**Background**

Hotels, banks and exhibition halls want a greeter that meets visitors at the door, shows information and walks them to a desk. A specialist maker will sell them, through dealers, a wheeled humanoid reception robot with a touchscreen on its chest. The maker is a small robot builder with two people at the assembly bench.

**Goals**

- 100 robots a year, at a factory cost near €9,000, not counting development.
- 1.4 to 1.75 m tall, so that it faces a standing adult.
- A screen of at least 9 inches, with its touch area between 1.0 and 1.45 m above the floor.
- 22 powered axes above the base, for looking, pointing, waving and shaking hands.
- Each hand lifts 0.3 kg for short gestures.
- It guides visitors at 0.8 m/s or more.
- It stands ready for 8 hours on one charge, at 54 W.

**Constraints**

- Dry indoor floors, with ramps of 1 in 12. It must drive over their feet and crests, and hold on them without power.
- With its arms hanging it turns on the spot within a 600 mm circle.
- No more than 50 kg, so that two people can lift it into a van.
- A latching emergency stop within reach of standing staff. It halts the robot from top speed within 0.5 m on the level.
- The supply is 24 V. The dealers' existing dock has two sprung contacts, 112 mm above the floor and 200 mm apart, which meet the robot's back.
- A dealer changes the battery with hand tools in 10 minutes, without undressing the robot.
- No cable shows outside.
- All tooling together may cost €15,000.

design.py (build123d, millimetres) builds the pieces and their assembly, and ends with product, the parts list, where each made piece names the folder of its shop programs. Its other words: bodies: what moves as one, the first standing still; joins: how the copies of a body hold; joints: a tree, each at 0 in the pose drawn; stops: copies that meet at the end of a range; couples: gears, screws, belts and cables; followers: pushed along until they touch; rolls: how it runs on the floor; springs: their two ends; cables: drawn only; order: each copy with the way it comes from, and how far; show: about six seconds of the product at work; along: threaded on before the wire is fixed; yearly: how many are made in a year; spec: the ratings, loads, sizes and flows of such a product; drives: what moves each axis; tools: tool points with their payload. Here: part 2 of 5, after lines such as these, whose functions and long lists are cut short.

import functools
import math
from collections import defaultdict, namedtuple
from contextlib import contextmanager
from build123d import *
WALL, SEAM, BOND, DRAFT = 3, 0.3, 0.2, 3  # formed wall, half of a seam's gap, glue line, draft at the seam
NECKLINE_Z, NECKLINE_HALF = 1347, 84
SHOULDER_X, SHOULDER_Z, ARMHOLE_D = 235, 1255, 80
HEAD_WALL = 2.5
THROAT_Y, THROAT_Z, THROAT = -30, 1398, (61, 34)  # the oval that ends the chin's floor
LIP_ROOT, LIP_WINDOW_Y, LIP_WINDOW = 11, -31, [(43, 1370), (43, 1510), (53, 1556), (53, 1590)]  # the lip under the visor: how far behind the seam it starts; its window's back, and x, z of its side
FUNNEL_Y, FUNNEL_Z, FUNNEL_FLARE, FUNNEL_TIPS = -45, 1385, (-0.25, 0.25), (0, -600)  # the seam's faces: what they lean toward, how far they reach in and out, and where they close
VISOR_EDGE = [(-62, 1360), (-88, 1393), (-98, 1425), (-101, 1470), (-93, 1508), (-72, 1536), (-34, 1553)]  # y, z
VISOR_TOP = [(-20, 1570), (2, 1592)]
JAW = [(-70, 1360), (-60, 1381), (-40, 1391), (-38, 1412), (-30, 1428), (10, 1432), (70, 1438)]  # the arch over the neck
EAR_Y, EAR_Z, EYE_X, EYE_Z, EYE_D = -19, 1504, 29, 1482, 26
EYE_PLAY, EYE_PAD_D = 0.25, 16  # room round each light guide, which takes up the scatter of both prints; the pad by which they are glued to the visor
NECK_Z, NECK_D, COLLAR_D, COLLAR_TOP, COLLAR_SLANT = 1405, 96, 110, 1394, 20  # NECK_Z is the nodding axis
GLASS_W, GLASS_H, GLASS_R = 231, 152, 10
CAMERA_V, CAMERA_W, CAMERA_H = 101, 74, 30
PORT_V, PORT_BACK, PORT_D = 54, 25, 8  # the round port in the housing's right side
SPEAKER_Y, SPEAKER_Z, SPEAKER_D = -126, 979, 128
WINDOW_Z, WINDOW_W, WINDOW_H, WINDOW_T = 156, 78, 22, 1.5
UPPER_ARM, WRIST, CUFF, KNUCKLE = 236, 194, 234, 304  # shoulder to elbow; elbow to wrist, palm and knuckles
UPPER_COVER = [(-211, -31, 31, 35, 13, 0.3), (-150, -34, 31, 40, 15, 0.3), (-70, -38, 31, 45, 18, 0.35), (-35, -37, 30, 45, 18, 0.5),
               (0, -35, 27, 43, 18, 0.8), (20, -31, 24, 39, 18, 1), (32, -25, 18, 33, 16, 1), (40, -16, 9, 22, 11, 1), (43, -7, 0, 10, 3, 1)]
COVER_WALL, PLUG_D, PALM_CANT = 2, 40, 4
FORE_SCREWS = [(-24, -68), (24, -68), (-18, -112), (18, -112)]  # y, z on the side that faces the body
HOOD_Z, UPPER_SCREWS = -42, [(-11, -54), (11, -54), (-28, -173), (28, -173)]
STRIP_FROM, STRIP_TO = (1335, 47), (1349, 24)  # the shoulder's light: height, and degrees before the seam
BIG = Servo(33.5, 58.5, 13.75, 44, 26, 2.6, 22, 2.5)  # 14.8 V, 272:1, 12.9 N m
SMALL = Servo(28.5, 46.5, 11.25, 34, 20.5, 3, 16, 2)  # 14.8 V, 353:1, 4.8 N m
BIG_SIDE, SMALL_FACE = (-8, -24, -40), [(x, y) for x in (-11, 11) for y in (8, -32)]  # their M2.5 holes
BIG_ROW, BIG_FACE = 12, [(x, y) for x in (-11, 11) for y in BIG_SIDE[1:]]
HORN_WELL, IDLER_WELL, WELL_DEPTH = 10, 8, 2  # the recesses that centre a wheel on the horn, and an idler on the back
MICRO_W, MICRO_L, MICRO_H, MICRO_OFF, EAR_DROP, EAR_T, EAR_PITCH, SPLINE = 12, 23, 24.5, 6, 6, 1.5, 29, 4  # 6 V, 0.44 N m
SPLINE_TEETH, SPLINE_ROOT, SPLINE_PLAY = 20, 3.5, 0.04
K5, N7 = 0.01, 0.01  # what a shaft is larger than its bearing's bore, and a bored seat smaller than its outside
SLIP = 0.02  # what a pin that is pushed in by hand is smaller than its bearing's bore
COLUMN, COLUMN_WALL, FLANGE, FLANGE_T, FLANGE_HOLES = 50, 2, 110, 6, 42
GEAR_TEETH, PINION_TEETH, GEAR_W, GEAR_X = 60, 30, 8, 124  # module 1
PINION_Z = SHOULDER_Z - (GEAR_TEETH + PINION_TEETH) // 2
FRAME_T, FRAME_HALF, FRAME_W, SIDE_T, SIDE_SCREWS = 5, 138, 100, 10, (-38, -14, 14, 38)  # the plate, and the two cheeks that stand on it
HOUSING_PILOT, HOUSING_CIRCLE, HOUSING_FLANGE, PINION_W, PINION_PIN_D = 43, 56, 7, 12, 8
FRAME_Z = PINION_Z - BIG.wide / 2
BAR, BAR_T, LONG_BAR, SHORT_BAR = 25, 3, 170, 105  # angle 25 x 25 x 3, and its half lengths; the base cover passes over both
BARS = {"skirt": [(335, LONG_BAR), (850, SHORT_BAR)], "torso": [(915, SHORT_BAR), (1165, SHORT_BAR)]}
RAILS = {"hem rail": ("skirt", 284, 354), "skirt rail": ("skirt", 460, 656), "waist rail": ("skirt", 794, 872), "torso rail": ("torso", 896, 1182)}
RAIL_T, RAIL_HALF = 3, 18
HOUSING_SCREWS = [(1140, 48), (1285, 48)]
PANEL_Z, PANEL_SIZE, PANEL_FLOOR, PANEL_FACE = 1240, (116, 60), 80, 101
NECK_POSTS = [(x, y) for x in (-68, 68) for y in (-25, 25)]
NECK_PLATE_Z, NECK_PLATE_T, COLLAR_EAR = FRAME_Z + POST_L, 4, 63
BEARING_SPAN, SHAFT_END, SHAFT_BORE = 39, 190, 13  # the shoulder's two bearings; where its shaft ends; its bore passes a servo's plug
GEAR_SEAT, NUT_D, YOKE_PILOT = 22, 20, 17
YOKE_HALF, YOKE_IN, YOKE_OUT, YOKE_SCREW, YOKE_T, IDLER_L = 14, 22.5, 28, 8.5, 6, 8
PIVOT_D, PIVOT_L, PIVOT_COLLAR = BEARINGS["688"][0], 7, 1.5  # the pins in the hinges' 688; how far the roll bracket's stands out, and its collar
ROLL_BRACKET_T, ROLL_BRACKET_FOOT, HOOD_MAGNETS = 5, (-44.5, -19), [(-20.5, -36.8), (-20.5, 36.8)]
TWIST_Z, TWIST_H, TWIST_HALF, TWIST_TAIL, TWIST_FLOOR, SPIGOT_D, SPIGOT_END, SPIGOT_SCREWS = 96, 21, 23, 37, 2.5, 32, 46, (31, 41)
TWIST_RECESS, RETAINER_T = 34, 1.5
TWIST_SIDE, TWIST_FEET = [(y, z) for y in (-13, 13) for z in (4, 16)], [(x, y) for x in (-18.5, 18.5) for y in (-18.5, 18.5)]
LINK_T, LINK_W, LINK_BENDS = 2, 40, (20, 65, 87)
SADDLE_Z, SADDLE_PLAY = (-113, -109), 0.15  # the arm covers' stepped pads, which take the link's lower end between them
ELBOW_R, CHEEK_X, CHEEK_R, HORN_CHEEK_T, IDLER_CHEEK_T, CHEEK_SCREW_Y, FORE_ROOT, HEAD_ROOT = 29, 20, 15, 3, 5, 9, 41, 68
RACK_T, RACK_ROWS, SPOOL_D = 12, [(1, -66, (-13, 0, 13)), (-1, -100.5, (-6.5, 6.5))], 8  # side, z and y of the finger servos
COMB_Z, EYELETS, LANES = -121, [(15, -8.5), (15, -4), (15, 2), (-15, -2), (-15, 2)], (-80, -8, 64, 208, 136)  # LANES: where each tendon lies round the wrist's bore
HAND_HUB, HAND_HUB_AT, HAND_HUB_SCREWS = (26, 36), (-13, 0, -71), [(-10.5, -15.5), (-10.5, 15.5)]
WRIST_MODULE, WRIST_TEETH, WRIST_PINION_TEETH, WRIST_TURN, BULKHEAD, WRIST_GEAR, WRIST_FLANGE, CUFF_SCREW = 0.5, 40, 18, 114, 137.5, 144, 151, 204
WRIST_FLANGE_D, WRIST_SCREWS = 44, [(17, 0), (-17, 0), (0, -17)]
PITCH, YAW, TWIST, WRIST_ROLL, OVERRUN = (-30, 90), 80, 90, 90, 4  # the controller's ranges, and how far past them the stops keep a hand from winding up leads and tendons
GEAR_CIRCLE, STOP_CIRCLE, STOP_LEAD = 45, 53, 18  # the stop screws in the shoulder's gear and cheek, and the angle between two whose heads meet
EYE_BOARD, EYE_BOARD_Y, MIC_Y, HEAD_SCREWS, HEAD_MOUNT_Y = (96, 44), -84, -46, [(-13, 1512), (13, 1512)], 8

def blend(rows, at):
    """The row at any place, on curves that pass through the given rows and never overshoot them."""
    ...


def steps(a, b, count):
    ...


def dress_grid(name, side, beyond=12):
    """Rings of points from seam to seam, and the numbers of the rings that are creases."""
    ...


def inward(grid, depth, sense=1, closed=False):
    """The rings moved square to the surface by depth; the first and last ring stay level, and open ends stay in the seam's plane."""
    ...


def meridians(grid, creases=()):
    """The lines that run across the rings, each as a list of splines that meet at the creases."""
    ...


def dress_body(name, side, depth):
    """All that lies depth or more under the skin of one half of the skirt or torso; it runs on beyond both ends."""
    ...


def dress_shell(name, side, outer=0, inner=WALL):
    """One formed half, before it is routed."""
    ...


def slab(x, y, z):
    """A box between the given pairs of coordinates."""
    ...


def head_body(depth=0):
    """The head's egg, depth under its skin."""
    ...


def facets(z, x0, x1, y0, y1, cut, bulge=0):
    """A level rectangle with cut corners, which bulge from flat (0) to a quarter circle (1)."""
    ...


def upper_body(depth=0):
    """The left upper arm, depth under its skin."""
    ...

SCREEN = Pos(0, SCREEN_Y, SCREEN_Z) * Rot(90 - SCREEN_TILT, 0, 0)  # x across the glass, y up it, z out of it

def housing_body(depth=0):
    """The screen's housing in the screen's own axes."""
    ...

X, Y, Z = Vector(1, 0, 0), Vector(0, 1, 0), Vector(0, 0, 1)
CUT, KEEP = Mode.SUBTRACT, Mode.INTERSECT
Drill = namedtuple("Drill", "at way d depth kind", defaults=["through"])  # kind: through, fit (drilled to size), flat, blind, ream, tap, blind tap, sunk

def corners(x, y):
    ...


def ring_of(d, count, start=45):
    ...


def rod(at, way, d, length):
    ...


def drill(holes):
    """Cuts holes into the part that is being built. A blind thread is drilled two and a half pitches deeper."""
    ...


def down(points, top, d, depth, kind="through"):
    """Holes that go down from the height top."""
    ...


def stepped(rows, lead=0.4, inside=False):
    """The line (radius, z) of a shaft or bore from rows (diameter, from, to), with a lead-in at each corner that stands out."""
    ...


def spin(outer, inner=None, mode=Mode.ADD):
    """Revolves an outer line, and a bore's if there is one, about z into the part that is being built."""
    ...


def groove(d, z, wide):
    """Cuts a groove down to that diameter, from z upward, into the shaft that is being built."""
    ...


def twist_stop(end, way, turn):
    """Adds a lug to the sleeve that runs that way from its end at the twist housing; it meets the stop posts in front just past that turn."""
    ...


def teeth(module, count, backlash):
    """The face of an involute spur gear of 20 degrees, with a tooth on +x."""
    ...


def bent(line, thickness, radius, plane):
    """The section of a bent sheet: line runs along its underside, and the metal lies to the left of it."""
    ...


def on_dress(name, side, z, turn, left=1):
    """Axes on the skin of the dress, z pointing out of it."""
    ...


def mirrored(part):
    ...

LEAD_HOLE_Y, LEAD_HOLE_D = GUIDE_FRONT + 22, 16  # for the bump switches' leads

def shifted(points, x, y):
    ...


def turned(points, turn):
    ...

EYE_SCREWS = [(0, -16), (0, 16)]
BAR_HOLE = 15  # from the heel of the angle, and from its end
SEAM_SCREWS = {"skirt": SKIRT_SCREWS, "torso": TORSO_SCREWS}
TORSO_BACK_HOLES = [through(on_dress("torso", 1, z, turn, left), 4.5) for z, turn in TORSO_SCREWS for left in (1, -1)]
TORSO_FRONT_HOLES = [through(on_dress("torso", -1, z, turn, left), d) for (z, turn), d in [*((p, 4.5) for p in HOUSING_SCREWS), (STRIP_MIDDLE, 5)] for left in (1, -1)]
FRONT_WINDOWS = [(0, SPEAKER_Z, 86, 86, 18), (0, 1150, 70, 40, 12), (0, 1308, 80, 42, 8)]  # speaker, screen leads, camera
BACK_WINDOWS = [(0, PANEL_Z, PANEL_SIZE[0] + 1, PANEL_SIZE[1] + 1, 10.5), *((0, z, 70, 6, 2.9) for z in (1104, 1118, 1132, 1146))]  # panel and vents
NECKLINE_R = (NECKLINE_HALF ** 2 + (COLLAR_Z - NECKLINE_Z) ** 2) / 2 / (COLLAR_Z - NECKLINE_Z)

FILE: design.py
def torso(side, windows, holes):
    with BuildPart() as shell:
        add(dress_shell("torso", side))
        with BuildSketch(Plane.YZ):
            with Locations((0, SHOULDER_Z)):
                Circle(ARMHOLE_D / 2)
        extrude(amount=SHOULDER_X, both=True, mode=CUT)
        with BuildSketch(Plane.XZ):
            for x, z, wide, high, corner in windows:
                with Locations((x, z)):
                    RectangleRounded(wide, high, corner)
            if side < 0:
                with Locations((0, NECKLINE_Z + NECKLINE_R)):
                    Circle(NECKLINE_R)
        extrude(amount=150, both=True, mode=CUT)
        drill(holes)
    return shell.part


def make_torso_front():
    return torso(-1, FRONT_WINDOWS, TORSO_FRONT_HOLES)


def make_torso_back():
    return torso(1, BACK_WINDOWS, TORSO_BACK_HOLES)


LUG_Y = -COLUMN / 2 - BAR_T


def on_rail(kind):
    """The seam screws and the cross bars within a rail's height."""
    name, low, high = RAILS[kind]
    return [[row for row in rows[name] if low < row[0] < high] for rows in (SEAM_SCREWS, BARS)]


@functools.cache
def rail(kind):
    """A left strip that is bonded behind a seam: it laps both halves, takes the back's screws, and hangs on the cross bars."""
    (name, low, high), (screws, bars) = RAILS[kind], on_rail(kind)
    spots = [on_dress(name, 1, z, turn) for z, turn in screws]
    with BuildSketch(Plane.YZ.offset(60)) as outline:
        with Locations((0, (low + high) / 2)):
            RectangleRounded(2 * RAIL_HALF, high - low, 6)
        for spot in spots:
            with Locations((spot.origin.Y / 2 + 5, spot.origin.Z)):
                RectangleRounded(spot.origin.Y + 10, 24, 8)
        for z, _ in bars:
            with Locations((LUG_Y / 2 - 10, z + 1)):
                RectangleRounded(20 - LUG_Y, 28, 3)
    laps = []
    for side in (-1, 1):
        with BuildPart() as lap:
            extrude(outline.sketch, 200, dir=X)
            add(slab((0, 300), (side * 1, side * 200), (0, 1400)), mode=KEEP)
            add(dress_body(name, side, WALL + BOND + RAIL_T), mode=CUT)
            for z, half in bars * (side < 0):
                add(slab((half - BAR_HOLE - 10, 260), (LUG_Y - 16, LUG_Y), (z - 9, z + 11)))
            add(dress_body(name, side, WALL + BOND), mode=KEEP)
        laps.append(lap.part)
    grid, creases = dress_grid(name, 1)
    seam = [meridians(inward(grid, WALL + BOND + depth), creases)[0] for depth in (1, RAIL_T + 2)]
    spine = Face(Wire([*seam[0], *seam[1], *(Edge.make_line(seam[0][k] @ -k, seam[1][k] @ -k) for k in (0, -1))]))
    with BuildPart() as strip:
        extrude(spine, 4, dir=Y, both=True)  # a rib along the seam
        add(slab((0, 300), (-9, 9), (low + 1, high - 1)), mode=KEEP)
        add(laps)
        for spot in spots:
            add(rod(spot.origin - spot.z_dir * (WALL + 1.5), -spot.z_dir, 12, 9))
        drill([Drill(spot.origin, -spot.z_dir, 5, 16) for spot in spots] + [Drill((half - BAR_HOLE, LUG_Y, z), -Y, 6, 13) for z, half in bars])
    return strip.part


def make_left_hem_rail():
    return rail("hem rail")


def make_right_hem_rail():
    return mirrored(rail("hem rail"))


def make_left_skirt_rail():
    return rail("skirt rail")


def make_right_skirt_rail():
    return mirrored(rail("skirt rail"))


def make_left_waist_rail():
    return rail("waist rail")


def make_right_waist_rail():
    return mirrored(rail("waist rail"))


def make_left_torso_rail():
    return rail("torso rail")


def make_right_torso_rail():
    return mirrored(rail("torso rail"))


PANEL_T, CAMERA_SUNK = 11, 5  # the screen's depth; the camera's window
SCREEN_SCREWS, CAMERA_SCREWS = corners(70, 45), (-31, 31)


def make_screen_housing():
    outside, inside = housing_body(), housing_body(WALL)
    spots = [on_dress("torso", -1, z, turn, left) for z, turn in HOUSING_SCREWS for left in (1, -1)]
    with BuildPart() as front:
        add(outside)
        with BuildPart(mode=CUT):
            add(inside)
            add([SCREEN.inverse() * rod(spot.origin, spot.z_dir, 12, 80) for spot in spots], mode=CUT)
            add(slab((-GLASS_W / 2 - 3, GLASS_W / 2 + 3), (-GLASS_H / 2 - 3, GLASS_H / 2 + 3), (-5, 0)), mode=CUT)
            add(slab((-CAMERA_W / 2 - 3, CAMERA_W / 2 + 3), (GLASS_H / 2, CAMERA_V + CAMERA_H / 2 + 3), (-CAMERA_SUNK - 8, 0)), mode=CUT)
            for x in {x for x, _ in SCREEN_SCREWS}:  # two ribs behind the screen
                add(slab((x - 7, x + 7), (-GLASS_H / 2 - 20, GLASS_H / 2 + 3), (-PANEL_T - 4, 0)), mode=CUT)
        for wide, high, corner, deep in ((GLASS_W + 0.6, GLASS_H + 0.6, GLASS_R + 0.3, 2.1), (GLASS_W - 8, GLASS_H - 8, 4, PANEL_T)):
            with BuildSketch():
                RectangleRounded(wide, high, corner)
            extrude(amount=-deep, mode=CUT)
        for deep, less in ((-1, -1), (CAMERA_SUNK, 2)):
            with BuildSketch(Plane((0, CAMERA_V, -deep))):
                RectangleRounded(CAMERA_W + 3 - 2 * less, CAMERA_H + 3 - 2 * less, 9 - less)
        loft(ruled=True, mode=CUT)
        with BuildSketch(Plane((0, CAMERA_V, 0))):
            SlotOverall(46, 14)
        extrude(amount=-CAMERA_SUNK - 9, mode=CUT)
        drill(down(SCREEN_SCREWS, -PANEL_T, 3.4, 5) + [Drill((x, CAMERA_V, -CAMERA_SUNK - 8), Z, 1.7, 6.5) for x in CAMERA_SCREWS]
              + [Drill((-160, PORT_V, -PORT_BACK), X, PORT_D, 21)])
    with BuildPart() as housing:
        add(SCREEN * front.part)
        split(bisect_by=Plane.XZ.offset(10))
        add(dress_body("torso", -1, -BOND), mode=CUT)
        drill([Drill(spot.origin, spot.z_dir, 5.1, 10) for spot in spots])
    return housing.part


def make_camera_window():
    with BuildPart() as window:
        with BuildSketch():
            RectangleRounded(CAMERA_W - 1.6, CAMERA_H - 1.6, 6.8)
        extrude(amount=WINDOW_T)
    return window.part


GRILLE = Pos(0, SPEAKER_Y, SPEAKER_Z) * Rot(90, 0, 0)  # z out of the grille
SPEAKER_SEAT, SPEAKER_SCREWS = 10, ring_of(92, 4)


def make_speaker_grille():
    with BuildPart() as cup:
        for inset, mode in ((0, Mode.ADD), (2.5, CUT)):
            with BuildSketch(Plane.XZ) as half:
                Polygon((0, -inset), (SPEAKER_D / 2 - 3 - inset, -inset), (SPEAKER_D / 2 + 2 - inset, -45), (0, -45), align=None)
                fillet(half.vertices().group_by(Axis.Y)[-1].sort_by(Axis.X)[-1], 12 - inset)
            revolve(axis=Axis.Z, mode=mode)
        add([rod((x, y, -1), -Z, 7, SPEAKER_SEAT - 1) for x, y in SPEAKER_SCREWS])
        with BuildSketch():
            for d, count in ((80, 16), (54, 12)):
                with PolarLocations(d / 2, count, 180 / count):
                    Circle(1.6)
            SlotOverall(22, 4)
        extrude(amount=-2.5, mode=CUT)
        drill([Drill((x, y, -SPEAKER_SEAT), Z, 2.2, 8.5) for x, y in SPEAKER_SCREWS])
    with BuildPart() as grille:
        add(GRILLE * cup.part)
        add(dress_body("torso", -1, -BOND), mode=CUT)
    return grille.part


@functools.cache
def make_left_light_strip():
    spots = [on_dress("torso", -1, *(a + (b - a) * f for a, b in zip(STRIP_FROM, STRIP_TO))) for f in steps(0, 1, 6)]
    with BuildPart() as lens:
        for k, spot in enumerate(spots):
            along = spots[min(k + 1, 6)].origin - spots[max(k - 1, 0)].origin
            across = along.cross(spot.z_dir)
            with BuildSketch(Plane(spot.origin + spot.z_dir * BOND, x_dir=across, z_dir=across.cross(spot.z_dir))):
                Trapezoid(7, 1.4, 55, align=(Align.CENTER, Align.MIN))
        loft()
    return lens.part


def make_right_light_strip():
    return mirrored(make_left_light_strip())


PANEL = Pos(0, PANEL_FLOOR, PANEL_Z) * Rot(-90, 0, 180)  # z out of the back
ROCKER_X, JACK_X = -40, 40


def make_rear_panel():
    wide, high = PANEL_SIZE
    with BuildPart() as panel:
        with BuildSketch(Plane(PANEL).offset(PANEL_FACE - PANEL_FLOOR)):
            RectangleRounded(wide + 14, high + 14, 17)
        extrude(amount=-15)
        chamfer(panel.faces().sort_by(Axis.Y)[-1].edges(), 1.5)
        add(dress_body("torso", 1, -BOND), mode=CUT)
        with BuildSketch(Plane(PANEL).offset(-2)):
            RectangleRounded(wide, high, 10)
        extrude(amount=PANEL_FACE - PANEL_FLOOR + 1)
        with BuildSketch(Plane(PANEL)):
            RectangleRounded(wide - 5, high - 5, 7.5)
        extrude(amount=30, mode=CUT)
        with BuildSketch(Plane(PANEL)):
            Circle(11.15)  # IEC 60947-5-1, 22 mm
            with Locations((ROCKER_X, 0)):
                Rectangle(12.9, 19.2)
            with Locations((JACK_X, 0)):
                Circle(4.1)
        extrude(amount=-2, mode=CUT)
    return panel.part


# ================================================================ shoulder frame and pitch units
PITCH_SERVO_X = GEAR_X - 3
PITCH_SCREWS = [(PITCH_SERVO_X - BIG.deep / 2 + x, y) for x in (-BIG_ROW, BIG_ROW) for y in BIG_SIDE[1:]]

SIDE_FEET = [(FRAME_HALF + SIDE_T / 2, y) for y in SIDE_SCREWS]
# the pinion's bearings centre each servo before it is screwed down
FRAME_HOLES = down(PITCH_SCREWS + turned(PITCH_SCREWS, 180), 0, 3.2, FRAME_T, "fit") + down(SIDE_FEET + turned(SIDE_FEET, 180), 0, 5.5, FRAME_T, "fit")


def make_shoulder_frame():
    with BuildPart() as frame:
        with BuildSketch():
            RectangleRounded(2 * (FRAME_HALF + SIDE_T + 2), FRAME_W, 4)
        extrude(amount=-FRAME_T)
        drill(down([(0, 0)], 0, 42, FRAME_T) + down(corners(FLANGE_HOLES, FLANGE_HOLES) + NECK_POSTS, 0, 6.6, FRAME_T) + FRAME_HOLES)
    return frame.part


# from here on z runs outward from the inner face of a cheek, and x upward from the shoulder's axis
SIDE_FOOT, PINION_AT = FRAME_Z - SHOULDER_Z, (PINION_Z - SHOULDER_Z, 0)
PITCH_STOPS = [turned([(STOP_CIRCLE / 2, 0)], way * ((PITCH[1] - PITCH[0]) / 2 + OVERRUN + STOP_LEAD))[0] for way in (-1, 1)]
SIDE_HOLES = (down(ring_of(HOUSING_CIRCLE, 4), SIDE_T, 4, SIDE_T, "tap") + down(PITCH_STOPS, SIDE_T, 5, SIDE_T, "tap")
              + [Drill((SIDE_FOOT, y, SIDE_T / 2), X, 5, 13, "blind tap") for y in SIDE_SCREWS])


def side_outline():
    with BuildSketch() as outline:
        left = [(36, 24), (SIDE_FOOT + 25, FRAME_W / 2), (SIDE_FOOT, FRAME_W / 2)]
        Polygon(*left, *[(x, -y) for x, y in left[::-1]], align=None)
        fillet(outline.vertices().filter_by(lambda v: v.X > SIDE_FOOT + 1), 14)
    return outline.sketch


def make_shoulder_cheek():
    """The housing's seat and the pinion pin's hole are bored together, and fix the gears' centres."""
    outline = side_outline()
    with BuildPart() as side:
        extrude(outline, SIDE_T, dir=Z)
        drill(down([(0, 0)], SIDE_T, HOUSING_PILOT, SIDE_T))
        chamfer(side.edges().filter_by(GeomType.CIRCLE).group_by(Axis.Z)[-1].sort_by(SortBy.LENGTH)[-1], 0.4)
        drill(down([PINION_AT], SIDE_T, PINION_PIN_D, SIDE_T) + SIDE_HOLES)
    return side.part


SHOULDER_HOUSING_LINES = (stepped([(HOUSING_PILOT - 0.04, 0, SIDE_T), (HOUSING_CIRCLE + 10, SIDE_T, SIDE_T + HOUSING_FLANGE), (45, SIDE_T + HOUSING_FLANGE, BEARING_SPAN)]),
                          stepped([(37 - N7, 0, 7), (33.5, 7, BEARING_SPAN - 7), (37 - N7, BEARING_SPAN - 7, BEARING_SPAN)], inside=True))  # seats for 6805
SHOULDER_HOUSING_HOLES = down(ring_of(HOUSING_CIRCLE, 4), SIDE_T + HOUSING_FLANGE, 4.5, HOUSING_FLANGE)


def make_shoulder_housing():
    with BuildPart() as housing:
        spin(*SHOULDER_HOUSING_LINES)
        drill(SHOULDER_HOUSING_HOLES)
    return housing.part


GEAR_HUB, COLLAR_END, KEY = FRAME_HALF - GEAR_X, SHAFT_END - FRAME_HALF, (6, 12, GEAR_SEAT / 2 - 2.5)  # key to DIN 6885-3: width, length, and its seat from the axis
SHOULDER_SHAFT_LINES = (stepped([(NUT_D, -GEAR_HUB - 12, -GEAR_HUB + 0.5), (GEAR_SEAT - 0.05, -GEAR_HUB + 0.5, 0), (25 + K5, 0, BEARING_SPAN), (28, BEARING_SPAN, BEARING_SPAN + 2),
                                 (32, BEARING_SPAN + 2, COLLAR_END), (YOKE_PILOT, COLLAR_END, COLLAR_END + 2)]),
                        stepped([(SHAFT_BORE, -GEAR_HUB - 12, COLLAR_END + 2)], 0.8, True))
NUT_RELIEF = (NUT_D - 2.3, -GEAR_HUB - 2.5, 3)  # DIN 76
CAP_SCREW = BEARING_SPAN + 7
SHOULDER_SHAFT_HOLES = down(corners(YOKE_SCREW, YOKE_SCREW), COLLAR_END, 4, 7, "blind tap") + [Drill((-16, 0, CAP_SCREW), X, 3, 6, "blind tap")]


def make_shoulder_shaft():
    with BuildPart() as shaft:
        spin(*SHOULDER_SHAFT_LINES)
        groove(*NUT_RELIEF)
        with BuildSketch(Plane((KEY[2], 0, -GEAR_HUB / 2), x_dir=Z, z_dir=X)):
            SlotOverall(KEY[1], KEY[0])
        extrude(amount=5, mode=CUT)
        drill(SHOULDER_SHAFT_HOLES)
    return shaft.part


GEAR_LINES = ([(GEAR_TEETH / 2 + 1, 0), (GEAR_TEETH / 2 + 1, GEAR_W), (16.5, GEAR_W), (16.5, GEAR_HUB - 0.5), (14.25, GEAR_HUB - 0.5), (14.25, GEAR_HUB)], stepped([(GEAR_SEAT, 0, GEAR_HUB)], inside=True))
KEYWAY, BACKLASH = KEY[2] + 4.2, 0.08
GEAR_SPOTS = ring_of(GEAR_CIRCLE, 6, sum(PITCH) / 2)
GEAR_STOPS = {1: GEAR_SPOTS[0], -1: GEAR_SPOTS[-1]}  # the left and the right arm's stop screw, which is on top in the middle of the range
GEAR_HOLES = down(GEAR_SPOTS[1:-1], GEAR_W, 7, GEAR_W) + down(GEAR_STOPS.values(), GEAR_W, 5, GEAR_W, "tap")


def make_shoulder_gear():
    with BuildPart() as gear:
        spin(*GEAR_LINES)
        extrude(teeth(1, GEAR_TEETH, BACKLASH), GEAR_HUB, dir=Z, mode=KEEP)
        add(slab((0, KEYWAY), (-KEY[0] / 2, KEY[0] / 2), (0, GEAR_HUB)), mode=CUT)
        drill(GEAR_HOLES)
    return gear.part


PINION_SEAT = PINION_W - 10  # two 688 carry the tooth force, so that the servo gives only torque
PINION_LINES = (stepped([(HORN_WELL - 0.05, 0.5 - WELL_DEPTH, 0)], 0.3)[:2] + [(HORN_WELL / 2 - 0.025, 0), (PINION_TEETH / 2 + 1, 0), (PINION_TEETH / 2 + 1, PINION_W)],
                [(3, 0.5 - WELL_DEPTH), (3, PINION_SEAT - 0.5), (6, PINION_SEAT - 0.5), (6, PINION_SEAT), (8 - N7 / 2, PINION_SEAT), (8 - N7 / 2, PINION_W - 0.3), (8.3, PINION_W)])
PINION_HOLES = down(ring_of(BIG.circle, 4), PINION_W, 2.7, PINION_W)


def make_shoulder_pinion():
    with BuildPart() as pinion:
        spin(*PINION_LINES)
        extrude(teeth(1, PINION_TEETH, BACKLASH), PINION_W, dir=Z, both=True, mode=KEEP)
        drill(PINION_HOLES)
    return pinion.part


PINION_GAP = FRAME_HALF - PITCH_SERVO_X - BIG.horn_h - PINION_W
PINION_PIN_LINE = stepped([(PINION_PIN_D - 0.03, -PINION_GAP - 10, -PINION_GAP), (10, -PINION_GAP, 0), (PINION_PIN_D + 0.03, 0, SIDE_T)], 0.3)  # slides into the bearings; pressed into the cheek


def make_pinion_pin():
    with BuildPart() as pin:
        spin(PINION_PIN_LINE)
    return pin.part


def make_shoulder_cap():
    r, back = ARMHOLE_D / 2 - 2, BEARING_SPAN + 2
    with BuildPart() as cap:
        with BuildSketch(Plane.XZ) as half:
            Polygon((16.1, COLLAR_END), (16.1, back), (21, back), (21, COLLAR_END - 2.5), (r - 2.5, COLLAR_END - 2.5), (r - 2.5, back - 8), (r, back - 8), (r, COLLAR_END), align=None)
            fillet(half.vertices().group_by(Axis.X)[-1].sort_by(Axis.Y)[-1], 3)
        revolve(axis=Axis.Z)
        drill([Drill((-20, 0, CAP_SCREW), -X, 6.2, r), Drill((-10, 0, CAP_SCREW), -X, 3.4, 12)])
    return cap.part


# ================================================================ neck and head
NECK_PLATE_HOLES = (down(NECK_POSTS, NECK_PLATE_T, 6.6, NECK_PLATE_T) + down(TWIST_FEET, NECK_PLATE_T, 3.4, NECK_PLATE_T, "fit")
                    + down([(-COLLAR_EAR, 0), (COLLAR_EAR, 0)], NECK_PLATE_T, 4, NECK_PLATE_T, "tap"))
NECK_FOOT, NECK_LEADS_Y = NECK_PLATE_Z + NECK_PLATE_T, 37


def make_neck_plate():
    with BuildPart() as plate:
        with BuildSketch() as outline:
            Rectangle(160, COLLAR_D + 2)
            chamfer(outline.vertices(), 20)
            with Locations((0, SMALL.nose - SMALL.long / 2)):
                RectangleRounded(SMALL.wide + 1, SMALL.long + 1, 2, mode=CUT)
            with Locations((0, NECK_LEADS_Y)):
                Circle(LEAD_HOLE_D / 2, mode=CUT)
        extrude(amount=NECK_PLATE_T)
        drill(NECK_PLATE_HOLES)
    return plate.part


def make_neck_collar():
    with BuildPart() as collar:
        with BuildSketch():
            Circle(COLLAR_D / 2)
        extrude(amount=110)
        with BuildSketch():
            SlotCenterToCenter(2 * COLLAR_EAR, 16)
        extrude(amount=4)
        drill(down([(0, 0)], 110, COLLAR_D - 8, 110) + down([(-COLLAR_EAR, 0), (COLLAR_EAR, 0)], 4, 4.5, 4))
        split(bisect_by=Plane((0, 0, COLLAR_TOP - NECK_FOOT)).rotated((COLLAR_SLANT, 0, 0)), keep=Keep.BOTTOM)
        fillet(collar.faces().filter_by(GeomType.PLANE).sort_by(Axis.Z)[-1].edges(), 1.2)
    return collar.part


NOD = (-50, 30)  # up and down, as the neck is slotted
# neck yaw to either side, and how far down the controller then lets the head nod: 2 degrees short of where the chin meets the neckline or a shoulder
CHIN_DOWN = {0: 16, 25: 8, 35: 4, 45: 1, 60: -1, 80: -1}
NECK_LOW, DOME_R, NECK_PLUG_D = NECK_FOOT + TWIST_H + RETAINER_T + 3 - NECK_Z, 56, 26  # the neck turns 1.35 above the heads of the retainer's screws


def swept(half, reach, turns):
    """Seen along x: what a strip of that half width covers as it swings about the origin; at no turn it points up."""
    with BuildSketch() as fan:
        Circle(half)
        for turn in turns:
            Rectangle(2 * half, reach, rotation=turn, align=(Align.CENTER, Align.MIN))
        Polygon((0, 0), *turned([(0, reach)], turns[0]), *turned([(0, reach)], sum(turns) / 2), *turned([(0, reach)], turns[1]), align=None)
    return fan.sketch


def neck_body(depth=0):
    with BuildPart() as neck:
        with BuildSketch(Plane.XZ) as half:
            Circle(DOME_R - depth)
            with Locations((0, NECK_LOW - depth)):
                Rectangle(DOME_R, -NECK_LOW + depth, align=Align.MIN)
                Rectangle(NECK_D / 2 - depth, 200, align=Align.MIN, mode=KEEP)
            fillet(half.vertices().group_by(Axis.X)[-1].sort_by(Axis.Y)[-1], 14 - depth)
        revolve(axis=Axis.Z)
    return neck.part


@functools.cache
def make_left_neck_half():
    outside, inside, fan = neck_body(), neck_body(2.5), swept(CHEEK_R + 1, 90, NOD)
    wall, spigot = SMALL.deep / 2, NECK_FOOT - NECK_Z
    with BuildPart() as half:
        add(outside)
        with BuildPart(mode=CUT):
            add(inside)
            add([slab((wall, CHEEK_X - 0.4), (-60, 60), (NECK_LOW, 60)), slab((0, CHEEK_X - 0.4), (-20, 20), (NECK_LOW, spigot + SPIGOT_END + 3)),
                 slab((0, wall), (-SMALL.wide / 2 - 3, SMALL.wide / 2 + 3), (-8, SMALL.nose + 3)), rod((CHEEK_X + 6, 0, 0), X, NECK_PLUG_D + 5, 30)], mode=CUT)
        twist_stop(NECK_LOW, Z, YAW)
        add(slab((0, 60), (-60, 60), (NECK_LOW, 60)), mode=KEEP)
        add(slab((0, wall), (-SMALL.wide / 2 - 0.15, SMALL.wide / 2 + 0.15), (-9, SMALL.nose + 0.15)), mode=CUT)
        extrude(Plane.YZ.offset(CHEEK_X - 0.4) * fan, 7, dir=X, mode=CUT)  # the slot of the head's cheek
        with BuildSketch(Plane.XY.offset(30)):
            SlotOverall(76, 12, rotation=90)  # the head's leads
        extrude(amount=30, mode=CUT)
        screws = [(0, spigot + z, 3.4) for z in SPIGOT_SCREWS] + [(y, z, 2.9) for y, z in SMALL_FACE if z < 0]
        drill([Drill((0, 0, NECK_LOW), Z, SPIGOT_D + 0.1, spigot + SPIGOT_END - NECK_LOW), Drill((0, 0, 0), X, SMALL.horn_d + 2, CHEEK_X), Drill((CHEEK_X, 0, 0), X, NECK_PLUG_D - 4, 40),
               Drill((NECK_D / 2 - 6, 0, 0), X, NECK_PLUG_D + 0.2, 10)]
              + [Drill((0, y, z), X, d, CHEEK_X) for y, z, d in screws] + [Drill((CHEEK_X - 0.4, y, z), X, 7, 40) for y, z, _ in screws])
    return half.part


def make_right_neck_half():
    return mirrored(make_left_neck_half())


def make_neck_plug():
    outside = neck_body()
    with BuildPart() as plug:
        add(rod((NECK_D / 2 - 6, 0, 0), X, NECK_PLUG_D, 10))
        add(outside, mode=KEEP)
    return plug.part


HEAD_DECK = NECK_Z + HEAD_ROOT + 7
MAGNET_D, MAGNET_T, VISOR_MAGNETS = 8, 3, [(x, y, z) for x in (-27, 27) for y, z in ((-104, 1440), (-86, 1520))]
MIC_SCREWS, HEAD_LEADS_Y = [(-14, MIC_Y), (14, MIC_Y)], -14


def make_head_carrier():
    with BuildPart() as carrier:
        add(slab((-CHEEK_X, CHEEK_X), (-CHEEK_R, CHEEK_R), (HEAD_DECK - 14, HEAD_DECK)))
        add(slab((-CHEEK_X, CHEEK_X), (EYE_BOARD_Y + 6, 0), (HEAD_DECK - 6, HEAD_DECK)))
        add(slab((-CHEEK_X, CHEEK_X), (HEAD_MOUNT_Y - 6, HEAD_MOUNT_Y), (HEAD_DECK, HEAD_SCREWS[0][1] + 8)))
        add(slab((-2, 2), (-8, HEAD_MOUNT_Y), (HEAD_DECK, HEAD_SCREWS[0][1])))
        add(slab((-5, 5), (EYE_BOARD_Y + 2, EYE_BOARD_Y + 8), (EYE_Z - 21, EYE_Z + 21)))
        add([rod((x, EYE_BOARD_Y, EYE_Z + z), Y, 7, 8) for x, z in EYE_SCREWS])
        drill([Drill((side * CHEEK_X, y, NECK_Z + HEAD_ROOT), -X * side, 5, 10) for side in (-1, 1) for y in (-CHEEK_SCREW_Y, CHEEK_SCREW_Y)]
              + [Drill((x, EYE_BOARD_Y, EYE_Z + z), Y, 4, 8) for x, z in EYE_SCREWS] + down(MIC_SCREWS, HEAD_DECK, 4, 6) + down([(0, HEAD_LEADS_Y)], HEAD_DECK, 10, 14)
              + [Drill((x, HEAD_MOUNT_Y, z), -Y, 4.5, 6) for x, z in HEAD_SCREWS])
    return carrier.part


def face_room(shift=0):
    """All that lies in front of the visor's edge, moved back by shift."""
    with BuildPart() as room:
        with BuildSketch(Plane.YZ):
            with BuildLine():
                edge = [(y + shift, z - shift * (z > EYE_Z) * 0.7) for y, z in VISOR_EDGE + VISOR_TOP]
                Spline(*edge[:len(VISOR_EDGE)])
                Polyline(*edge[len(VISOR_EDGE) - 1:], (-150, edge[-1][1]), (-150, edge[0][1]), edge[0])
            make_face()
        extrude(amount=110, both=True)
    return room.part

def face_funnel(shift=0):
    """The funnel through the visor's edge; its wall crosses the skin steeply, so that the rims there are blunt."""
    skin = (head_body() & face_room(shift)).faces().sort_by(SortBy.AREA)[-1]
    lines = [[edge @ t for t in steps(0, 1, round(edge.length / 7))] for edge in skin.edges().sort_by(Axis.Z)[1:]]
    feet = []
    for line in lines[:2]:  # both sides run on under the chin
        line.sort(key=lambda p: p.Z)
        line.insert(0, line[0] * 2 - line[1])
        feet.append(line[0])
    flared = lambda p, by: p + Vector(2 * p.X, p.Y - FUNNEL_Y, p.Z - FUNNEL_Z) * by
    rims = [Wire([Edge.make_spline([flared(p, by) for p in line], parameters=list(range(len(line)))) for line in lines + [feet]]) for by in FUNNEL_FLARE]
    back, front = (Vertex(0, y, EYE_Z) for y in FUNNEL_TIPS)
    return Solid(Shell([face for pair in ([back, rims[0]], rims, [front, rims[1]]) for face in Shell.make_loft(pair, ruled=True).faces()])).fix()


@functools.cache
def neck_room():
    """What the neck sweeps as the head nods."""
    r, lean = NECK_D / 2 + 2, [180 - turn for turn in NOD]
    with BuildPart() as room:
        with BuildSketch(Plane.YZ):
            Polygon((0, 0), *turned([(0, 130)], lean[0]), *turned([(0, 130)], lean[1]), align=None)
        extrude(amount=r - 0.1, both=True)
        add([rod((0, 0, 0), (0, *turned([(0, 1)], turn)[0]), 2 * r, 110) for turn in lean])
        Sphere(DOME_R + 2, rotation=(0, 90, 0))
    return Pos(0, 0, NECK_Z) * room.part


def make_head_shell():
    face, behind, neck = face_funnel(), face_room(LIP_ROOT), neck_room()
    with BuildPart() as shell:
        add(head_body())
        with BuildPart(mode=CUT):
            add(head_body(HEAD_WALL))
            with BuildPart(mode=CUT):  # the lip that the visor lies on
                add(behind)
                with BuildSketch(Plane.XZ.offset(-LIP_WINDOW_Y)):  # its window leaves it a blunt rim
                    Polygon(*LIP_WINDOW, *[(-x, z) for x, z in LIP_WINDOW[::-1]], align=None)
                extrude(amount=130, mode=CUT)
                add(head_body(2 * HEAD_WALL + BOND), mode=CUT)
            add([rod((x, HEAD_MOUNT_Y, z), Y, 12, 110) for x, z in HEAD_SCREWS], mode=CUT)
            add(slab((-HEAD_SCREWS[1][0], HEAD_SCREWS[1][0]), (HEAD_MOUNT_Y, 120), (HEAD_SCREWS[0][1] - 1.5, HEAD_SCREWS[0][1] + 1.5)), mode=CUT)
            add(slab((-1.2, 1.2), (HEAD_MOUNT_Y + 12, 120), (HEAD_SCREWS[0][1], 1600)), mode=CUT)
            add([slab((x - math.copysign(6, x), 3 * x), (y, y + 6), (z - 6, z + 6)) for x, y, z in VISOR_MAGNETS], mode=CUT)
        with BuildSketch(Plane.YZ) as jaw:
            Polygon(*JAW, (JAW[-1][0], JAW[0][1]), align=None)
            fillet(jaw.vertices().filter_by(lambda v: -50 < v.X < 0), 9)
        extrude(amount=110, both=True, mode=CUT)
        add(neck, mode=CUT)
        with BuildSketch(Plane.XY.offset(THROAT_Z)):  # the chin's floor ends in a blunt rim
            with Locations((0, THROAT_Y)):
                Ellipse(*THROAT)
        extrude(amount=JAW[0][1] - THROAT_Z, mode=CUT)
        with BuildSketch(Plane.XZ.offset(-EYE_BOARD_Y)):  # the eye board goes in through the lip
            with Locations((0, EYE_Z)):
                RectangleRounded(EYE_BOARD[0] + 2, EYE_BOARD[1] + 2, 4)
        extrude(amount=40, mode=CUT)
        with BuildSketch(Plane.YZ):
            with Locations((EAR_Y, EAR_Z)):
                Circle(0.9)
                for r, count in ((5.5, 6), (11, 12), (16.5, 16)):
                    with PolarLocations(r, count):
                        Circle(0.9)
        extrude(amount=110, both=True, mode=CUT)
        with BuildPart(mode=CUT):
            add(face)
            add(head_body(HEAD_WALL + BOND), mode=CUT)
        drill([Drill((x, HEAD_MOUNT_Y, z), Y, 5.1, 12) for x, z in HEAD_SCREWS] + [Drill(at, Y, MAGNET_D + 0.1, MAGNET_T) for at in VISOR_MAGNETS])
    return shell.part


def eye_rings(play):
    """Two rings, each open at its foot, on the plane in front of the eye board."""
    with BuildSketch(Plane.XZ.offset(-EYE_BOARD_Y + 8)) as rings:
        with Locations((-EYE_X, EYE_Z), (EYE_X, EYE_Z)):
            Circle(EYE_D / 2 + play)
            Circle(EYE_D / 2 - 3.5 - play, mode=CUT)
            Rectangle(4 - 2 * play, EYE_D, align=(Align.CENTER, Align.MAX), mode=CUT)
    return rings.sketch


def make_visor():
    face, neck, rings = face_funnel(-SEAM), neck_room(), eye_rings(EYE_PLAY)
    with BuildPart() as visor:
        add(head_body())
        with BuildPart(mode=CUT):
            add(head_body(HEAD_WALL))
            add([rod(at, -Y, MAGNET_D + 3, 30) for at in VISOR_MAGNETS], mode=CUT)
        add(face, mode=KEEP)
        drill([Drill(at, -Y, MAGNET_D + 0.1, MAGNET_T) for at in VISOR_MAGNETS])
        add(neck, mode=CUT)
        extrude(rings, 50, dir=-Y, mode=CUT)  # the eyes shine through light guides, as the resin is opaque
    return visor.part


def make_eye_lens():
    rings = eye_rings(0)
    with BuildPart() as lens:
        add(rod((0, EYE_BOARD_Y - 8, EYE_Z), -Y, EYE_PAD_D, 50))
        add(head_body(HEAD_WALL + BOND / 2), mode=KEEP)
        extrude(rings, 50, dir=-Y)
        add(head_body(), mode=KEEP)
        with BuildSketch(Plane.XZ.offset(-EYE_BOARD_Y + 8)):
            with Locations((0, EYE_Z)):
                SlotCenterToCenter(2 * EYE_X, EYE_D + 2)
        extrude(amount=2)
    return lens.part


# ================================================================ arms
YOKE_END, YOKE_FRONT, YOKE_BACK = SHAFT_END - SHOULDER_X, -BIG.deep / 2 - BIG.horn_h, BIG.deep / 2 + IDLER_L
YOKE_SCREWS = corners(YOKE_SCREW, YOKE_SCREW)
YOKE_CHEEKS = [(YOKE_BACK, -Y), (YOKE_FRONT - YOKE_T, Y)]  # each has a 688, pressed in from outside
YOKE_HOLES = ([Drill((YOKE_END, y, z), X, 4.5, 16) for y, z in YOKE_SCREWS] + [Drill((-YOKE_IN, y, z), -X, 7.5, 8.5, "flat") for y, z in YOKE_SCREWS]
              + [Drill((YOKE_END, 0, 0), X, SHAFT_BORE, -YOKE_END - YOKE_IN), Drill((YOKE_END, 0, 0), X, YOKE_PILOT + 0.1, 2.5, "flat")]
              + [Drill((x, YOKE_FRONT - YOKE_T, z), Y, 2.7, YOKE_T) for x, z in ring_of(BIG.circle, 4)] + [Drill((0, y, 0), way, 13, YOKE_T) for y, way in YOKE_CHEEKS])
YOKE_SEAT, YOKE_SLOT = (16 - N7, 5), (7, -37)  # the seat of a 688; the cables' slot, width and end


def yoke_outline():
    with BuildSketch() as outline:
        Polygon((YOKE_END, -YOKE_HALF), (-YOKE_OUT, -YOKE_HALF), (-YOKE_OUT, YOKE_FRONT - YOKE_T), (YOKE_HALF, YOKE_FRONT - YOKE_T), (YOKE_HALF, YOKE_FRONT), (-YOKE_IN, YOKE_FRONT),
                (-YOKE_IN, YOKE_BACK - YOKE_T), (YOKE_HALF, YOKE_BACK - YOKE_T), (YOKE_HALF, YOKE_BACK), (-YOKE_OUT, YOKE_BACK), (-YOKE_OUT, YOKE_HALF), (YOKE_END, YOKE_HALF), align=None)
        fillet(outline.vertices().filter_by(lambda v: -YOKE_OUT - 0.1 < v.X < -YOKE_IN + 0.1), 4.5)
    return outline.sketch


def make_shoulder_yoke():
    outline = yoke_outline()
    with BuildPart() as yoke:
        extrude(outline, YOKE_HALF, dir=Z, both=True)
        with BuildSketch(Plane.XZ):
            with Locations((-50, 0)):
                SlotCenterToCenter(100, 2 * YOKE_HALF)
        extrude(amount=40, both=True, mode=KEEP)
        with BuildSketch():
            with Locations((YOKE_SLOT[1] + 15, 0)):
                SlotOverall(30, YOKE_SLOT[0])
        extrude(amount=-YOKE_HALF, mode=CUT)
        drill(YOKE_HOLES + [Drill((0, y, 0), way, *YOKE_SEAT) for y, way in YOKE_CHEEKS])
    return yoke.part


ROLL_BRACKET_H = BIG.horn_h + YOKE_T + 2 + ROLL_BRACKET_T  # it stands on the servo's face, and clears the heads of the horn's screws


def roll_bracket_outline():
    low, high = ROLL_BRACKET_FOOT
    with BuildSketch() as outline:
        right = [(14, low), (14, high), (7, 8)]
        Polygon(*right, *[(-x, y) for x, y in right[::-1]], align=None)
        fillet(outline.vertices().filter_by(lambda v: v.Y > 0), 6)
        fillet(outline.vertices().filter_by(lambda v: v.Y < high + 0.1), 2)
    return outline.sketch


def make_roll_bracket():
    """Holds a pin in the yoke's front bearing, so that the arm's moment doesn't bear on the servo's horn."""
    outline = roll_bracket_outline()
    with BuildPart() as bracket:
        extrude(outline, ROLL_BRACKET_H, dir=Z)
        add(slab((-20, 20), (ROLL_BRACKET_FOOT[1], 20), (0, ROLL_BRACKET_H - ROLL_BRACKET_T)), mode=CUT)
        drill(down(BIG_FACE, ROLL_BRACKET_H, 2.9, ROLL_BRACKET_H) + down([(0, 0)], ROLL_BRACKET_H, PIVOT_D, ROLL_BRACKET_T))
    return bracket.part


# slides into the yoke's bearing; pressed into the bracket up to its collar
BRACKET_PIN_LINE = stepped([(PIVOT_D - SLIP, -PIVOT_L, -PIVOT_COLLAR), (10, -PIVOT_COLLAR, 0), (PIVOT_D + 0.03, 0, ROLL_BRACKET_T)], 0.3)


def make_bracket_pin():
    with BuildPart() as pin:
        spin(BRACKET_PIN_LINE)
    return pin.part


# slides through its bearing into the servo's back, where its screw clamps it
IDLER_LINES = (stepped([(PIVOT_D - SLIP, -WELL_DEPTH, IDLER_L), (10.4, IDLER_L, IDLER_L + 1.5)], 0.3), [(1.7, -WELL_DEPTH), (1.7, IDLER_L - 0.2), (3.4, IDLER_L + 1.5)])


def make_idler_pin():
    with BuildPart() as pin:
        spin(*IDLER_LINES)
    return pin.part


def make_arm_link():
    top, first, second = LINK_BENDS
    line = [(BIG.wide / 2, -top), (BIG.wide / 2, -first), (TWIST_HALF, -second), (TWIST_HALF, -TWIST_Z - TWIST_H)]
    with BuildPart() as link:
        extrude(bent(line, LINK_T, LINK_T, Plane.XZ), LINK_W / 2, both=True)
        fillet(link.edges().filter_by(Axis.X).filter_by(lambda e: e.length < LINK_T + 0.1), 3)
        drill([Drill((0, y, z), X, 3, 30) for y in (-BIG_ROW, BIG_ROW) for z in BIG_SIDE[1:]] + [Drill((0, y, z), X, 9.3, 30) for y, z in UPPER_SCREWS[:2]]
              + [Drill((0, y, -TWIST_Z - z), X, 3.4, 30) for y, z in TWIST_SIDE])
    return link.part


# z runs from the servo's face toward what is turned
# diameter and floor: the first bore centres the servo by its horn; the last is the sliding seat of two 6805, which come out with their hub
TWIST_BORES = [(SMALL.horn_d + 0.1, 0), (TWIST_RECESS, TWIST_FLOOR), (37.02, TWIST_H - 14)]
TWIST_HOLES = down(SMALL_FACE, TWIST_H, 2.9, TWIST_H) + down([p for p in SMALL_FACE if p[1] < 0], TWIST_H, 5.2, TWIST_H - TWIST_FLOOR, "flat")
TWIST_TAPPED = ([Drill((side * TWIST_HALF, y, z), -X * side, 3, 5, "blind tap") for side in (-1, 1) for y, z in TWIST_SIDE]
                + [Drill((x, y, z), way, 3, 7, "blind tap") for x, y in TWIST_FEET for z, way in ((0, Z), (TWIST_H, -Z))])


def twist_outline():
    with BuildSketch() as outline:
        right = [(15.5, -TWIST_TAIL), (15.5, -TWIST_HALF - 6), (TWIST_HALF, -TWIST_HALF + 1), (TWIST_HALF, TWIST_HALF)]
        Polygon(*right, *[(-x, y) for x, y in right[::-1]], align=None)
        fillet(outline.vertices().filter_by(lambda v: abs(v.Y + TWIST_HALF + 6) < 0.1), 6)
        fillet(outline.vertices().filter_by(lambda v: v.Y < -TWIST_TAIL + 0.1 or abs(v.X) > TWIST_HALF - 0.1), 3)
    return outline.sketch


def make_twist_housing():
    outline = twist_outline()
    with BuildPart() as housing:
        extrude(outline, TWIST_H, dir=Z)
        drill([Drill((0, 0, floor), Z, d, TWIST_H) for d, floor in TWIST_BORES])
        chamfer(housing.edges().filter_by(GeomType.CIRCLE).group_by(Axis.Z)[-1].sort_by(SortBy.LENGTH)[-1], 0.4)
        drill(TWIST_HOLES + TWIST_TAPPED)
    return housing.part


def make_bearing_retainer():
    """A pull on the arm goes from the hub's circlip through the bearings into this plate."""
    with BuildPart() as plate:
        with BuildSketch():
            RectangleRounded(2 * TWIST_HALF - 1, 2 * TWIST_HALF - 1, 4)
        extrude(amount=RETAINER_T)
        drill(down([(0, 0)], RETAINER_T, TWIST_RECESS, RETAINER_T) + down(TWIST_FEET, RETAINER_T, 3.4, RETAINER_T))
    return plate.part


HUB_FLOOR, HUB_GROOVE, CIRCLIP_T = SMALL.horn_h + 5, (23.9, TWIST_H - 15.3, 1.3), 1.2  # DIN 471 25
HUB_LINES = (stepped([(SMALL.horn_d, SMALL.horn_h, TWIST_H - 16.8), (25 + K5, TWIST_H - 16.8, TWIST_H), (28, TWIST_H, TWIST_H + 1), (SPIGOT_D, TWIST_H + 1, SPIGOT_END)]),
             stepped([(8, SMALL.horn_h, HUB_FLOOR), (SMALL.horn_d, HUB_FLOOR, SPIGOT_END)], inside=True))
HUB_HOLES = down(ring_of(SMALL.circle, 4), HUB_FLOOR, 2.2, 5) + [Drill((side * SPIGOT_D / 2, 0, z), -X * side, 3, 6, "tap") for side in (-1, 1) for z in SPIGOT_SCREWS]


def make_twist_hub():
    with BuildPart() as hub:
        spin(*HUB_LINES)
        groove(*HUB_GROOVE)
        drill(HUB_HOLES)
    return hub.part


PLUG_X, ROLL, LIP_H = 22, (-10, 75), 2
HOOD_SLOT = YOKE_HALF + 2.5  # half of its width, which clears the yoke's fillets


def hood_ring(outer, inner):
    """The band between two depths under the upper arm's skin, at the hood's seam."""
    x0, x1, half, cut, bulge = blend(UPPER_COVER, HOOD_Z)
    outside, inside = (facets(HOOD_Z, x0 + d, x1 - d, d - half, half - d, cut - d * (0.6 + 0.4 * bulge), bulge) for d in (outer, inner))
    return Face(outside, [inside])


def make_shoulder_hood():
    """Only magnets hold it, so that it tips off at 15 N when a finger lies between the yoke and the end of its slot"""
    outside, inside, fan = upper_body(), upper_body(COVER_WALL), swept(YOKE_HALF + 1.5, 80, (90 - ROLL[1], 90 - ROLL[0]))
    magnets = [(x, y, HOOD_Z) for x, y in HOOD_MAGNETS]
    with BuildPart() as hood:
        add(outside)
        with BuildPart(mode=CUT):
            add(inside)
            add([rod((PLUG_X - 2, 0, 0), X, PLUG_D + 3, 20), *(rod(at, Z, MAGNET_D + 3, 6) for at in magnets)], mode=CUT)
        add(slab((-60, 60), (-60, 60), (HOOD_Z, 60)), mode=KEEP)
        extrude(hood_ring(1, COVER_WALL + 1.6), LIP_H, dir=Z)
        extrude(hood_ring(COVER_WALL + 0.3, COVER_WALL + 1.6), LIP_H, dir=-Z)  # a lip centres it in the covers
        extrude(Plane.XZ * fan, HOOD_SLOT, dir=Y, both=True, mode=CUT)
        add(slab((-60, -20), (-HOOD_SLOT, HOOD_SLOT), (-60, 0)), mode=CUT)
        drill([Drill((PLUG_X, 0, 0), X, PLUG_D + 0.8, 20)] + [Drill(at, way, d, MAGNET_T) for at in magnets for way, d in ((Z, MAGNET_D + 0.1), (-Z, MAGNET_D + 8))])
    return hood.part


def make_hood_plug():
    outside = upper_body()
    with BuildPart() as plug:
        add(rod((PLUG_X, 0, 0), X, PLUG_D, 20))
        add(Pos(0.8, 0, 0) * outside, mode=KEEP)
    return plug.part


def upper_half(side):
    """The outer (1) or inner (-1) half of the upper arm's cover; its upper bosses pass through the arm link."""
    outside, inside = upper_body(), upper_body(COVER_WALL)
    with BuildPart() as half:
        add(outside)
        with BuildPart(mode=CUT):
            add(inside)
            add([rod((0, y, z), X * side, 9, 50) for y, z in UPPER_SCREWS], mode=CUT)
            add([slab((side * (TWIST_HALF + LINK_T), side * 50), (y - 3, y + 3), (-TWIST_Z + 2, -TWIST_Z + 6)) for y in (-14, 14)], mode=CUT)
            for x, y in ((TWIST_HALF + LINK_T, LINK_W / 2 - 3), (TWIST_HALF + 0.3, LINK_W / 2 + SADDLE_PLAY)):
                add([slab((side * x, side * 50), (way * y, way * (LINK_W / 2 + 3)), SADDLE_Z) for way in (-1, 1)], mode=CUT)
            add([rod((x, y, HOOD_Z + 1), -Z, MAGNET_D + 3, 7) for x, y in HOOD_MAGNETS], mode=CUT)
        add(slab((0, side * 60), (-60, 60), (-300, HOOD_Z)), mode=KEEP)
        drill([Drill((0, y, z), X, 4, 9) for y, z in UPPER_SCREWS] if side > 0 else
              [Drill((x, y, z), -X, d, 50) for y, z in UPPER_SCREWS for x, d in ((0, 3.4), (-4, 6))] + down(HOOD_MAGNETS, HOOD_Z, MAGNET_D + 0.1, MAGNET_T))
    return half.part


def make_outer_arm_cover():
    return upper_half(1)


def make_inner_arm_cover():
    return upper_half(-1)


HUB_TOP = UPPER_ARM - TWIST_Z  # the twist servo's face above the elbow's axis
DRUM_Z, STEM_D, STEM_WINDOW = 20.5, 42, 78
DRUM_GAP = 1.5  # round the elbow's drum, which turns inside the upper arm's covers
DRUM_R = UPPER_COVER[0][2] - COVER_WALL - DRUM_GAP


@functools.cache
def make_horn_side_elbow():
    wall, pocket, top = SMALL.deep / 2, SMALL.wide / 2 + 0.15, HUB_TOP - TWIST_H - RETAINER_T - 2.5
    with BuildPart() as half:
        add(slab((0, CHEEK_X - 0.4), (1 - ELBOW_R, ELBOW_R - 1), (0, DRUM_Z)))
        add(rod((0, 0, 0), X, 2 * ELBOW_R - 2, CHEEK_X - 0.4))
        add(rod((0, 0, -ELBOW_R), Z, 2 * ELBOW_R, 60), mode=KEEP)
        spin([(ELBOW_R, DRUM_Z), (DRUM_R, DRUM_Z + 4), (DRUM_R, 42), (STEM_D / 2, 50), (STEM_D / 2, top)])
        twist_stop(top, -Z, TWIST)
        add(slab((0, 60), (-60, 60), (-60, 200)), mode=KEEP)
        with BuildSketch(Plane.YZ):  # the servo's pocket, and the cable's way behind and under it
            with Locations((0, SMALL.long / 2 - SMALL.nose)):
                Rectangle(2 * pocket, SMALL.long + 0.3)
        extrude(amount=wall, mode=CUT)
        with BuildSketch(Plane.YZ):
            Circle(ELBOW_R - 3.5)
            Polygon((0, 0), (ELBOW_R - 3.5, 0), (ELBOW_R - 3.5, 38), (15, 50), (0, 50), align=None)
            Polygon((0, 0), *turned([(0, 50)], 172), *turned([(0, 50)], 120), *turned([(0, 50)], 72), align=None)
        extrude(amount=4, mode=CUT)
        add(slab((0, 6), (-10, 10), (SMALL.long - SMALL.nose, 42)), mode=CUT)  # room for the plugs in both of its sockets
        screws = [(0, HUB_TOP - z, 3.4) for z in SPIGOT_SCREWS] + [(y, -z, 2.9) for y, z in SMALL_FACE if z < 0]
        drill([Drill((0, 0, SMALL.long - SMALL.nose + 3), Z, SPIGOT_D + 0.1, 100), Drill((0, 0, 0), X, SMALL.horn_d + 2, CHEEK_X), Drill((0, 0, STEM_WINDOW), -Y, 14, 30)]
              + [Drill((0, y, z), X, d, CHEEK_X) for y, z, d in screws] + [Drill((CHEEK_X - 0.4, y, z), X, 6.2, 20) for y, z, _ in screws])
    return half.part


def make_idler_side_elbow():
    return mirrored(make_horn_side_elbow())


def cheek_holes(root, horn):
    thick = HORN_CHEEK_T if horn else IDLER_CHEEK_T
    return down([(y, -root) for y in (-CHEEK_SCREW_Y, CHEEK_SCREW_Y)], thick, 4.5, thick, "fit") + (
        down(ring_of(SMALL.circle, 4), thick, 2.2, thick, "fit") if horn else down([(0, 0)], thick, 16 - N7, thick, "ream"))  # the seat of a 688


def cheek(root, horn):
    """A side plate that ties what an elbow or the neck swings to the servo's horn, or to its idler bearing."""
    with BuildPart() as plate:
        with BuildSketch() as outline:
            Circle(CHEEK_R)
            Rectangle(2 * CHEEK_R, root + 7, align=(Align.CENTER, Align.MAX))
            fillet(outline.vertices().group_by(Axis.Y)[0], 4)
        extrude(amount=HORN_CHEEK_T if horn else IDLER_CHEEK_T)
        drill(cheek_holes(root, horn))
    return plate.part


def make_forearm_horn_cheek():
    return cheek(FORE_ROOT, True)


def make_forearm_idler_cheek():
    return cheek(FORE_ROOT, False)


def make_head_horn_cheek():
    return cheek(HEAD_ROOT, True)


def make_head_idler_cheek():
    return cheek(HEAD_ROOT, False)


WRIST_SERVO = turned([(WRIST_MODULE * (WRIST_TEETH + WRIST_PINION_TEETH) / 2, 0)], WRIST_TURN)[0]
MICRO_EARS = (MICRO_OFF - EAR_PITCH / 2, MICRO_OFF + EAR_PITCH / 2)
WRIST_EARS = shifted([(x, 0) for x in MICRO_EARS], *WRIST_SERVO)
HAND_HUB_POSTS = [(HAND_HUB_AT[0], y, HAND_HUB_AT[2] + z) for z, y in HAND_HUB_SCREWS]


def spline(play=0):
    """The corners of the micro servo's serration."""
    tips, roots = ring_of(SPLINE + play, SPLINE_TEETH, 0), ring_of(SPLINE_ROOT + play, SPLINE_TEETH, 180 / SPLINE_TEETH)
    return [p for pair in zip(tips, roots) for p in pair]


def serrate(length, play=SPLINE_PLAY, mode=CUT):
    with BuildSketch() as section:
        Polygon(*spline(play), align=None)
    extrude(section.sketch, length, mode=mode)


def make_forearm_rack():
    half = RACK_T / 2
    with BuildPart() as rack:
        with BuildSketch(Plane.YZ):
            right = [(CHEEK_R, 7 - FORE_ROOT), (CHEEK_R, -FORE_ROOT - 3), (23, -FORE_ROOT - 9), (28.5, -62), (28.5, -74), (22.5, -108), (22.5, -117.5)]
            Polygon(*right, (-6, -117.5), (-6, -BULKHEAD), (-20, -BULKHEAD), *[(-y, z) for y, z in right[::-1]], align=None)
            for _, z, places in RACK_ROWS:
                with Locations((0, z)):
                    Rectangle(2 * places[-1] + MICRO_W + 0.4, MICRO_L + 0.4, mode=CUT)
        extrude(amount=half, both=True)
        add([slab((-CHEEK_X, CHEEK_X), (-CHEEK_R, CHEEK_R), (-FORE_ROOT - 7, 7 - FORE_ROOT)), slab((-18, 18), (-13, 5), (COMB_Z - 1.5, COMB_Z + 1.5)),
             slab((-16, 16), (-16, -12), (-BULKHEAD, COMB_Z + 1.5))])
        with BuildSketch(Plane.XY.offset(-BULKHEAD)) as bulkhead:
            Rectangle(41, 42)
            chamfer(bulkhead.vertices(), 5)
            with Locations((0, WRIST_SERVO[1] - MICRO_W / 2 - 0.6)):
                Rectangle(50, 30, align=(Align.CENTER, Align.MIN), mode=CUT)  # the wrist's servo
        extrude(amount=5, dir=Z)
        for z, y, wide, deep in ((0, 0, 12, 9), (5, -1, 24, 12)):  # a funnel for the tendons' liners
            with BuildSketch(Plane((0, y, z - BULKHEAD))):
                SlotOverall(wide, deep)
        loft(ruled=True, mode=CUT)
        add([rod((x, y, -BULKHEAD), -Z, 7, WRIST_FLANGE - BULKHEAD) for x, y in WRIST_SCREWS] + [rod(at, X, 5, -half - at[0]) for at in HAND_HUB_POSTS])
        with BuildSketch(Plane.XY.offset(7 - FORE_ROOT)):
            with Locations((-7, 0)):
                SlotOverall(24, 9)  # the bus cable
        extrude(amount=-14, mode=CUT)
        drill([Drill((side * CHEEK_X, y, -FORE_ROOT), -X * side, 5, 10) for side in (-1, 1) for y in (-CHEEK_SCREW_Y, CHEEK_SCREW_Y)]
              + [Drill((side * half, y, z - MICRO_OFF + ear), -X * side, 1.7, 7) for side, z, places in RACK_ROWS for y in places for ear in MICRO_EARS]
              + [Drill(at, X, 1.7, 6.5) for at in HAND_HUB_POSTS] + down(EYELETS, COMB_Z + 1.5, 2.4, 3)
              + [Drill((x, y, -WRIST_FLANGE), Z, 4, 8) for x, y in WRIST_SCREWS] + [Drill((-half, y, z), X, 3.4, RACK_T) for y, z in FORE_SCREWS])
    return rack.part


SPOOL_RIM, SPOOL_W, SPOOL_GROOVE = 12, 5, (SPOOL_D, 1.5, 2)
SPOOL_LINE = stepped([(SPOOL_RIM, 0, SPOOL_W)], 0.3)
SPOOL_HOLES = down([(-4.6, 0)], SPOOL_W, 1, 1.5)  # the tendon is knotted through the flange


def make_tendon_spool():
    with BuildPart() as spool:
        spin(SPOOL_LINE)
        groove(*SPOOL_GROOVE)
        serrate(SPOOL_W)
        drill(SPOOL_HOLES)
    return spool.part


WRIST_HOUSING_LINES = (stepped([(28, 1 - WRIST, -WRIST_FLANGE - 4), (WRIST_FLANGE_D, -WRIST_FLANGE - 4, -WRIST_FLANGE)], 0.3),
                       stepped([(24 - N7, 1 - WRIST, 6 - WRIST), (21.5, 6 - WRIST, -WRIST_FLANGE - 5), (24 - N7, -WRIST_FLANGE - 5, -WRIST_FLANGE)], 0.3, True))  # seats for 6802
WRIST_HOUSING_HOLES = down(WRIST_SCREWS, -WRIST_FLANGE, 3.4, 4) + down(WRIST_EARS, -WRIST_FLANGE, 2, 4, "tap")  # it carries the servo too


def make_wrist_housing():
    with BuildPart() as housing:
        spin(*WRIST_HOUSING_LINES)
        drill(WRIST_HOUSING_HOLES)
    return housing.part


WRIST_SHAFT_END, WRIST_GEAR_W = CUFF_SCREW + 12, 4
WRIST_TIP = WRIST_MODULE * (WRIST_TEETH + 2)
WRIST_SHAFT_LINES = (stepped([(15 + K5, -WRIST_SHAFT_END, -WRIST_FLANGE), (17.5, -WRIST_FLANGE, -WRIST_GEAR - WRIST_GEAR_W), (WRIST_TIP, -WRIST_GEAR - WRIST_GEAR_W, -WRIST_GEAR)], 0.3),
                     stepped([(8, -WRIST_SHAFT_END, -WRIST_GEAR)], 0.5, True))
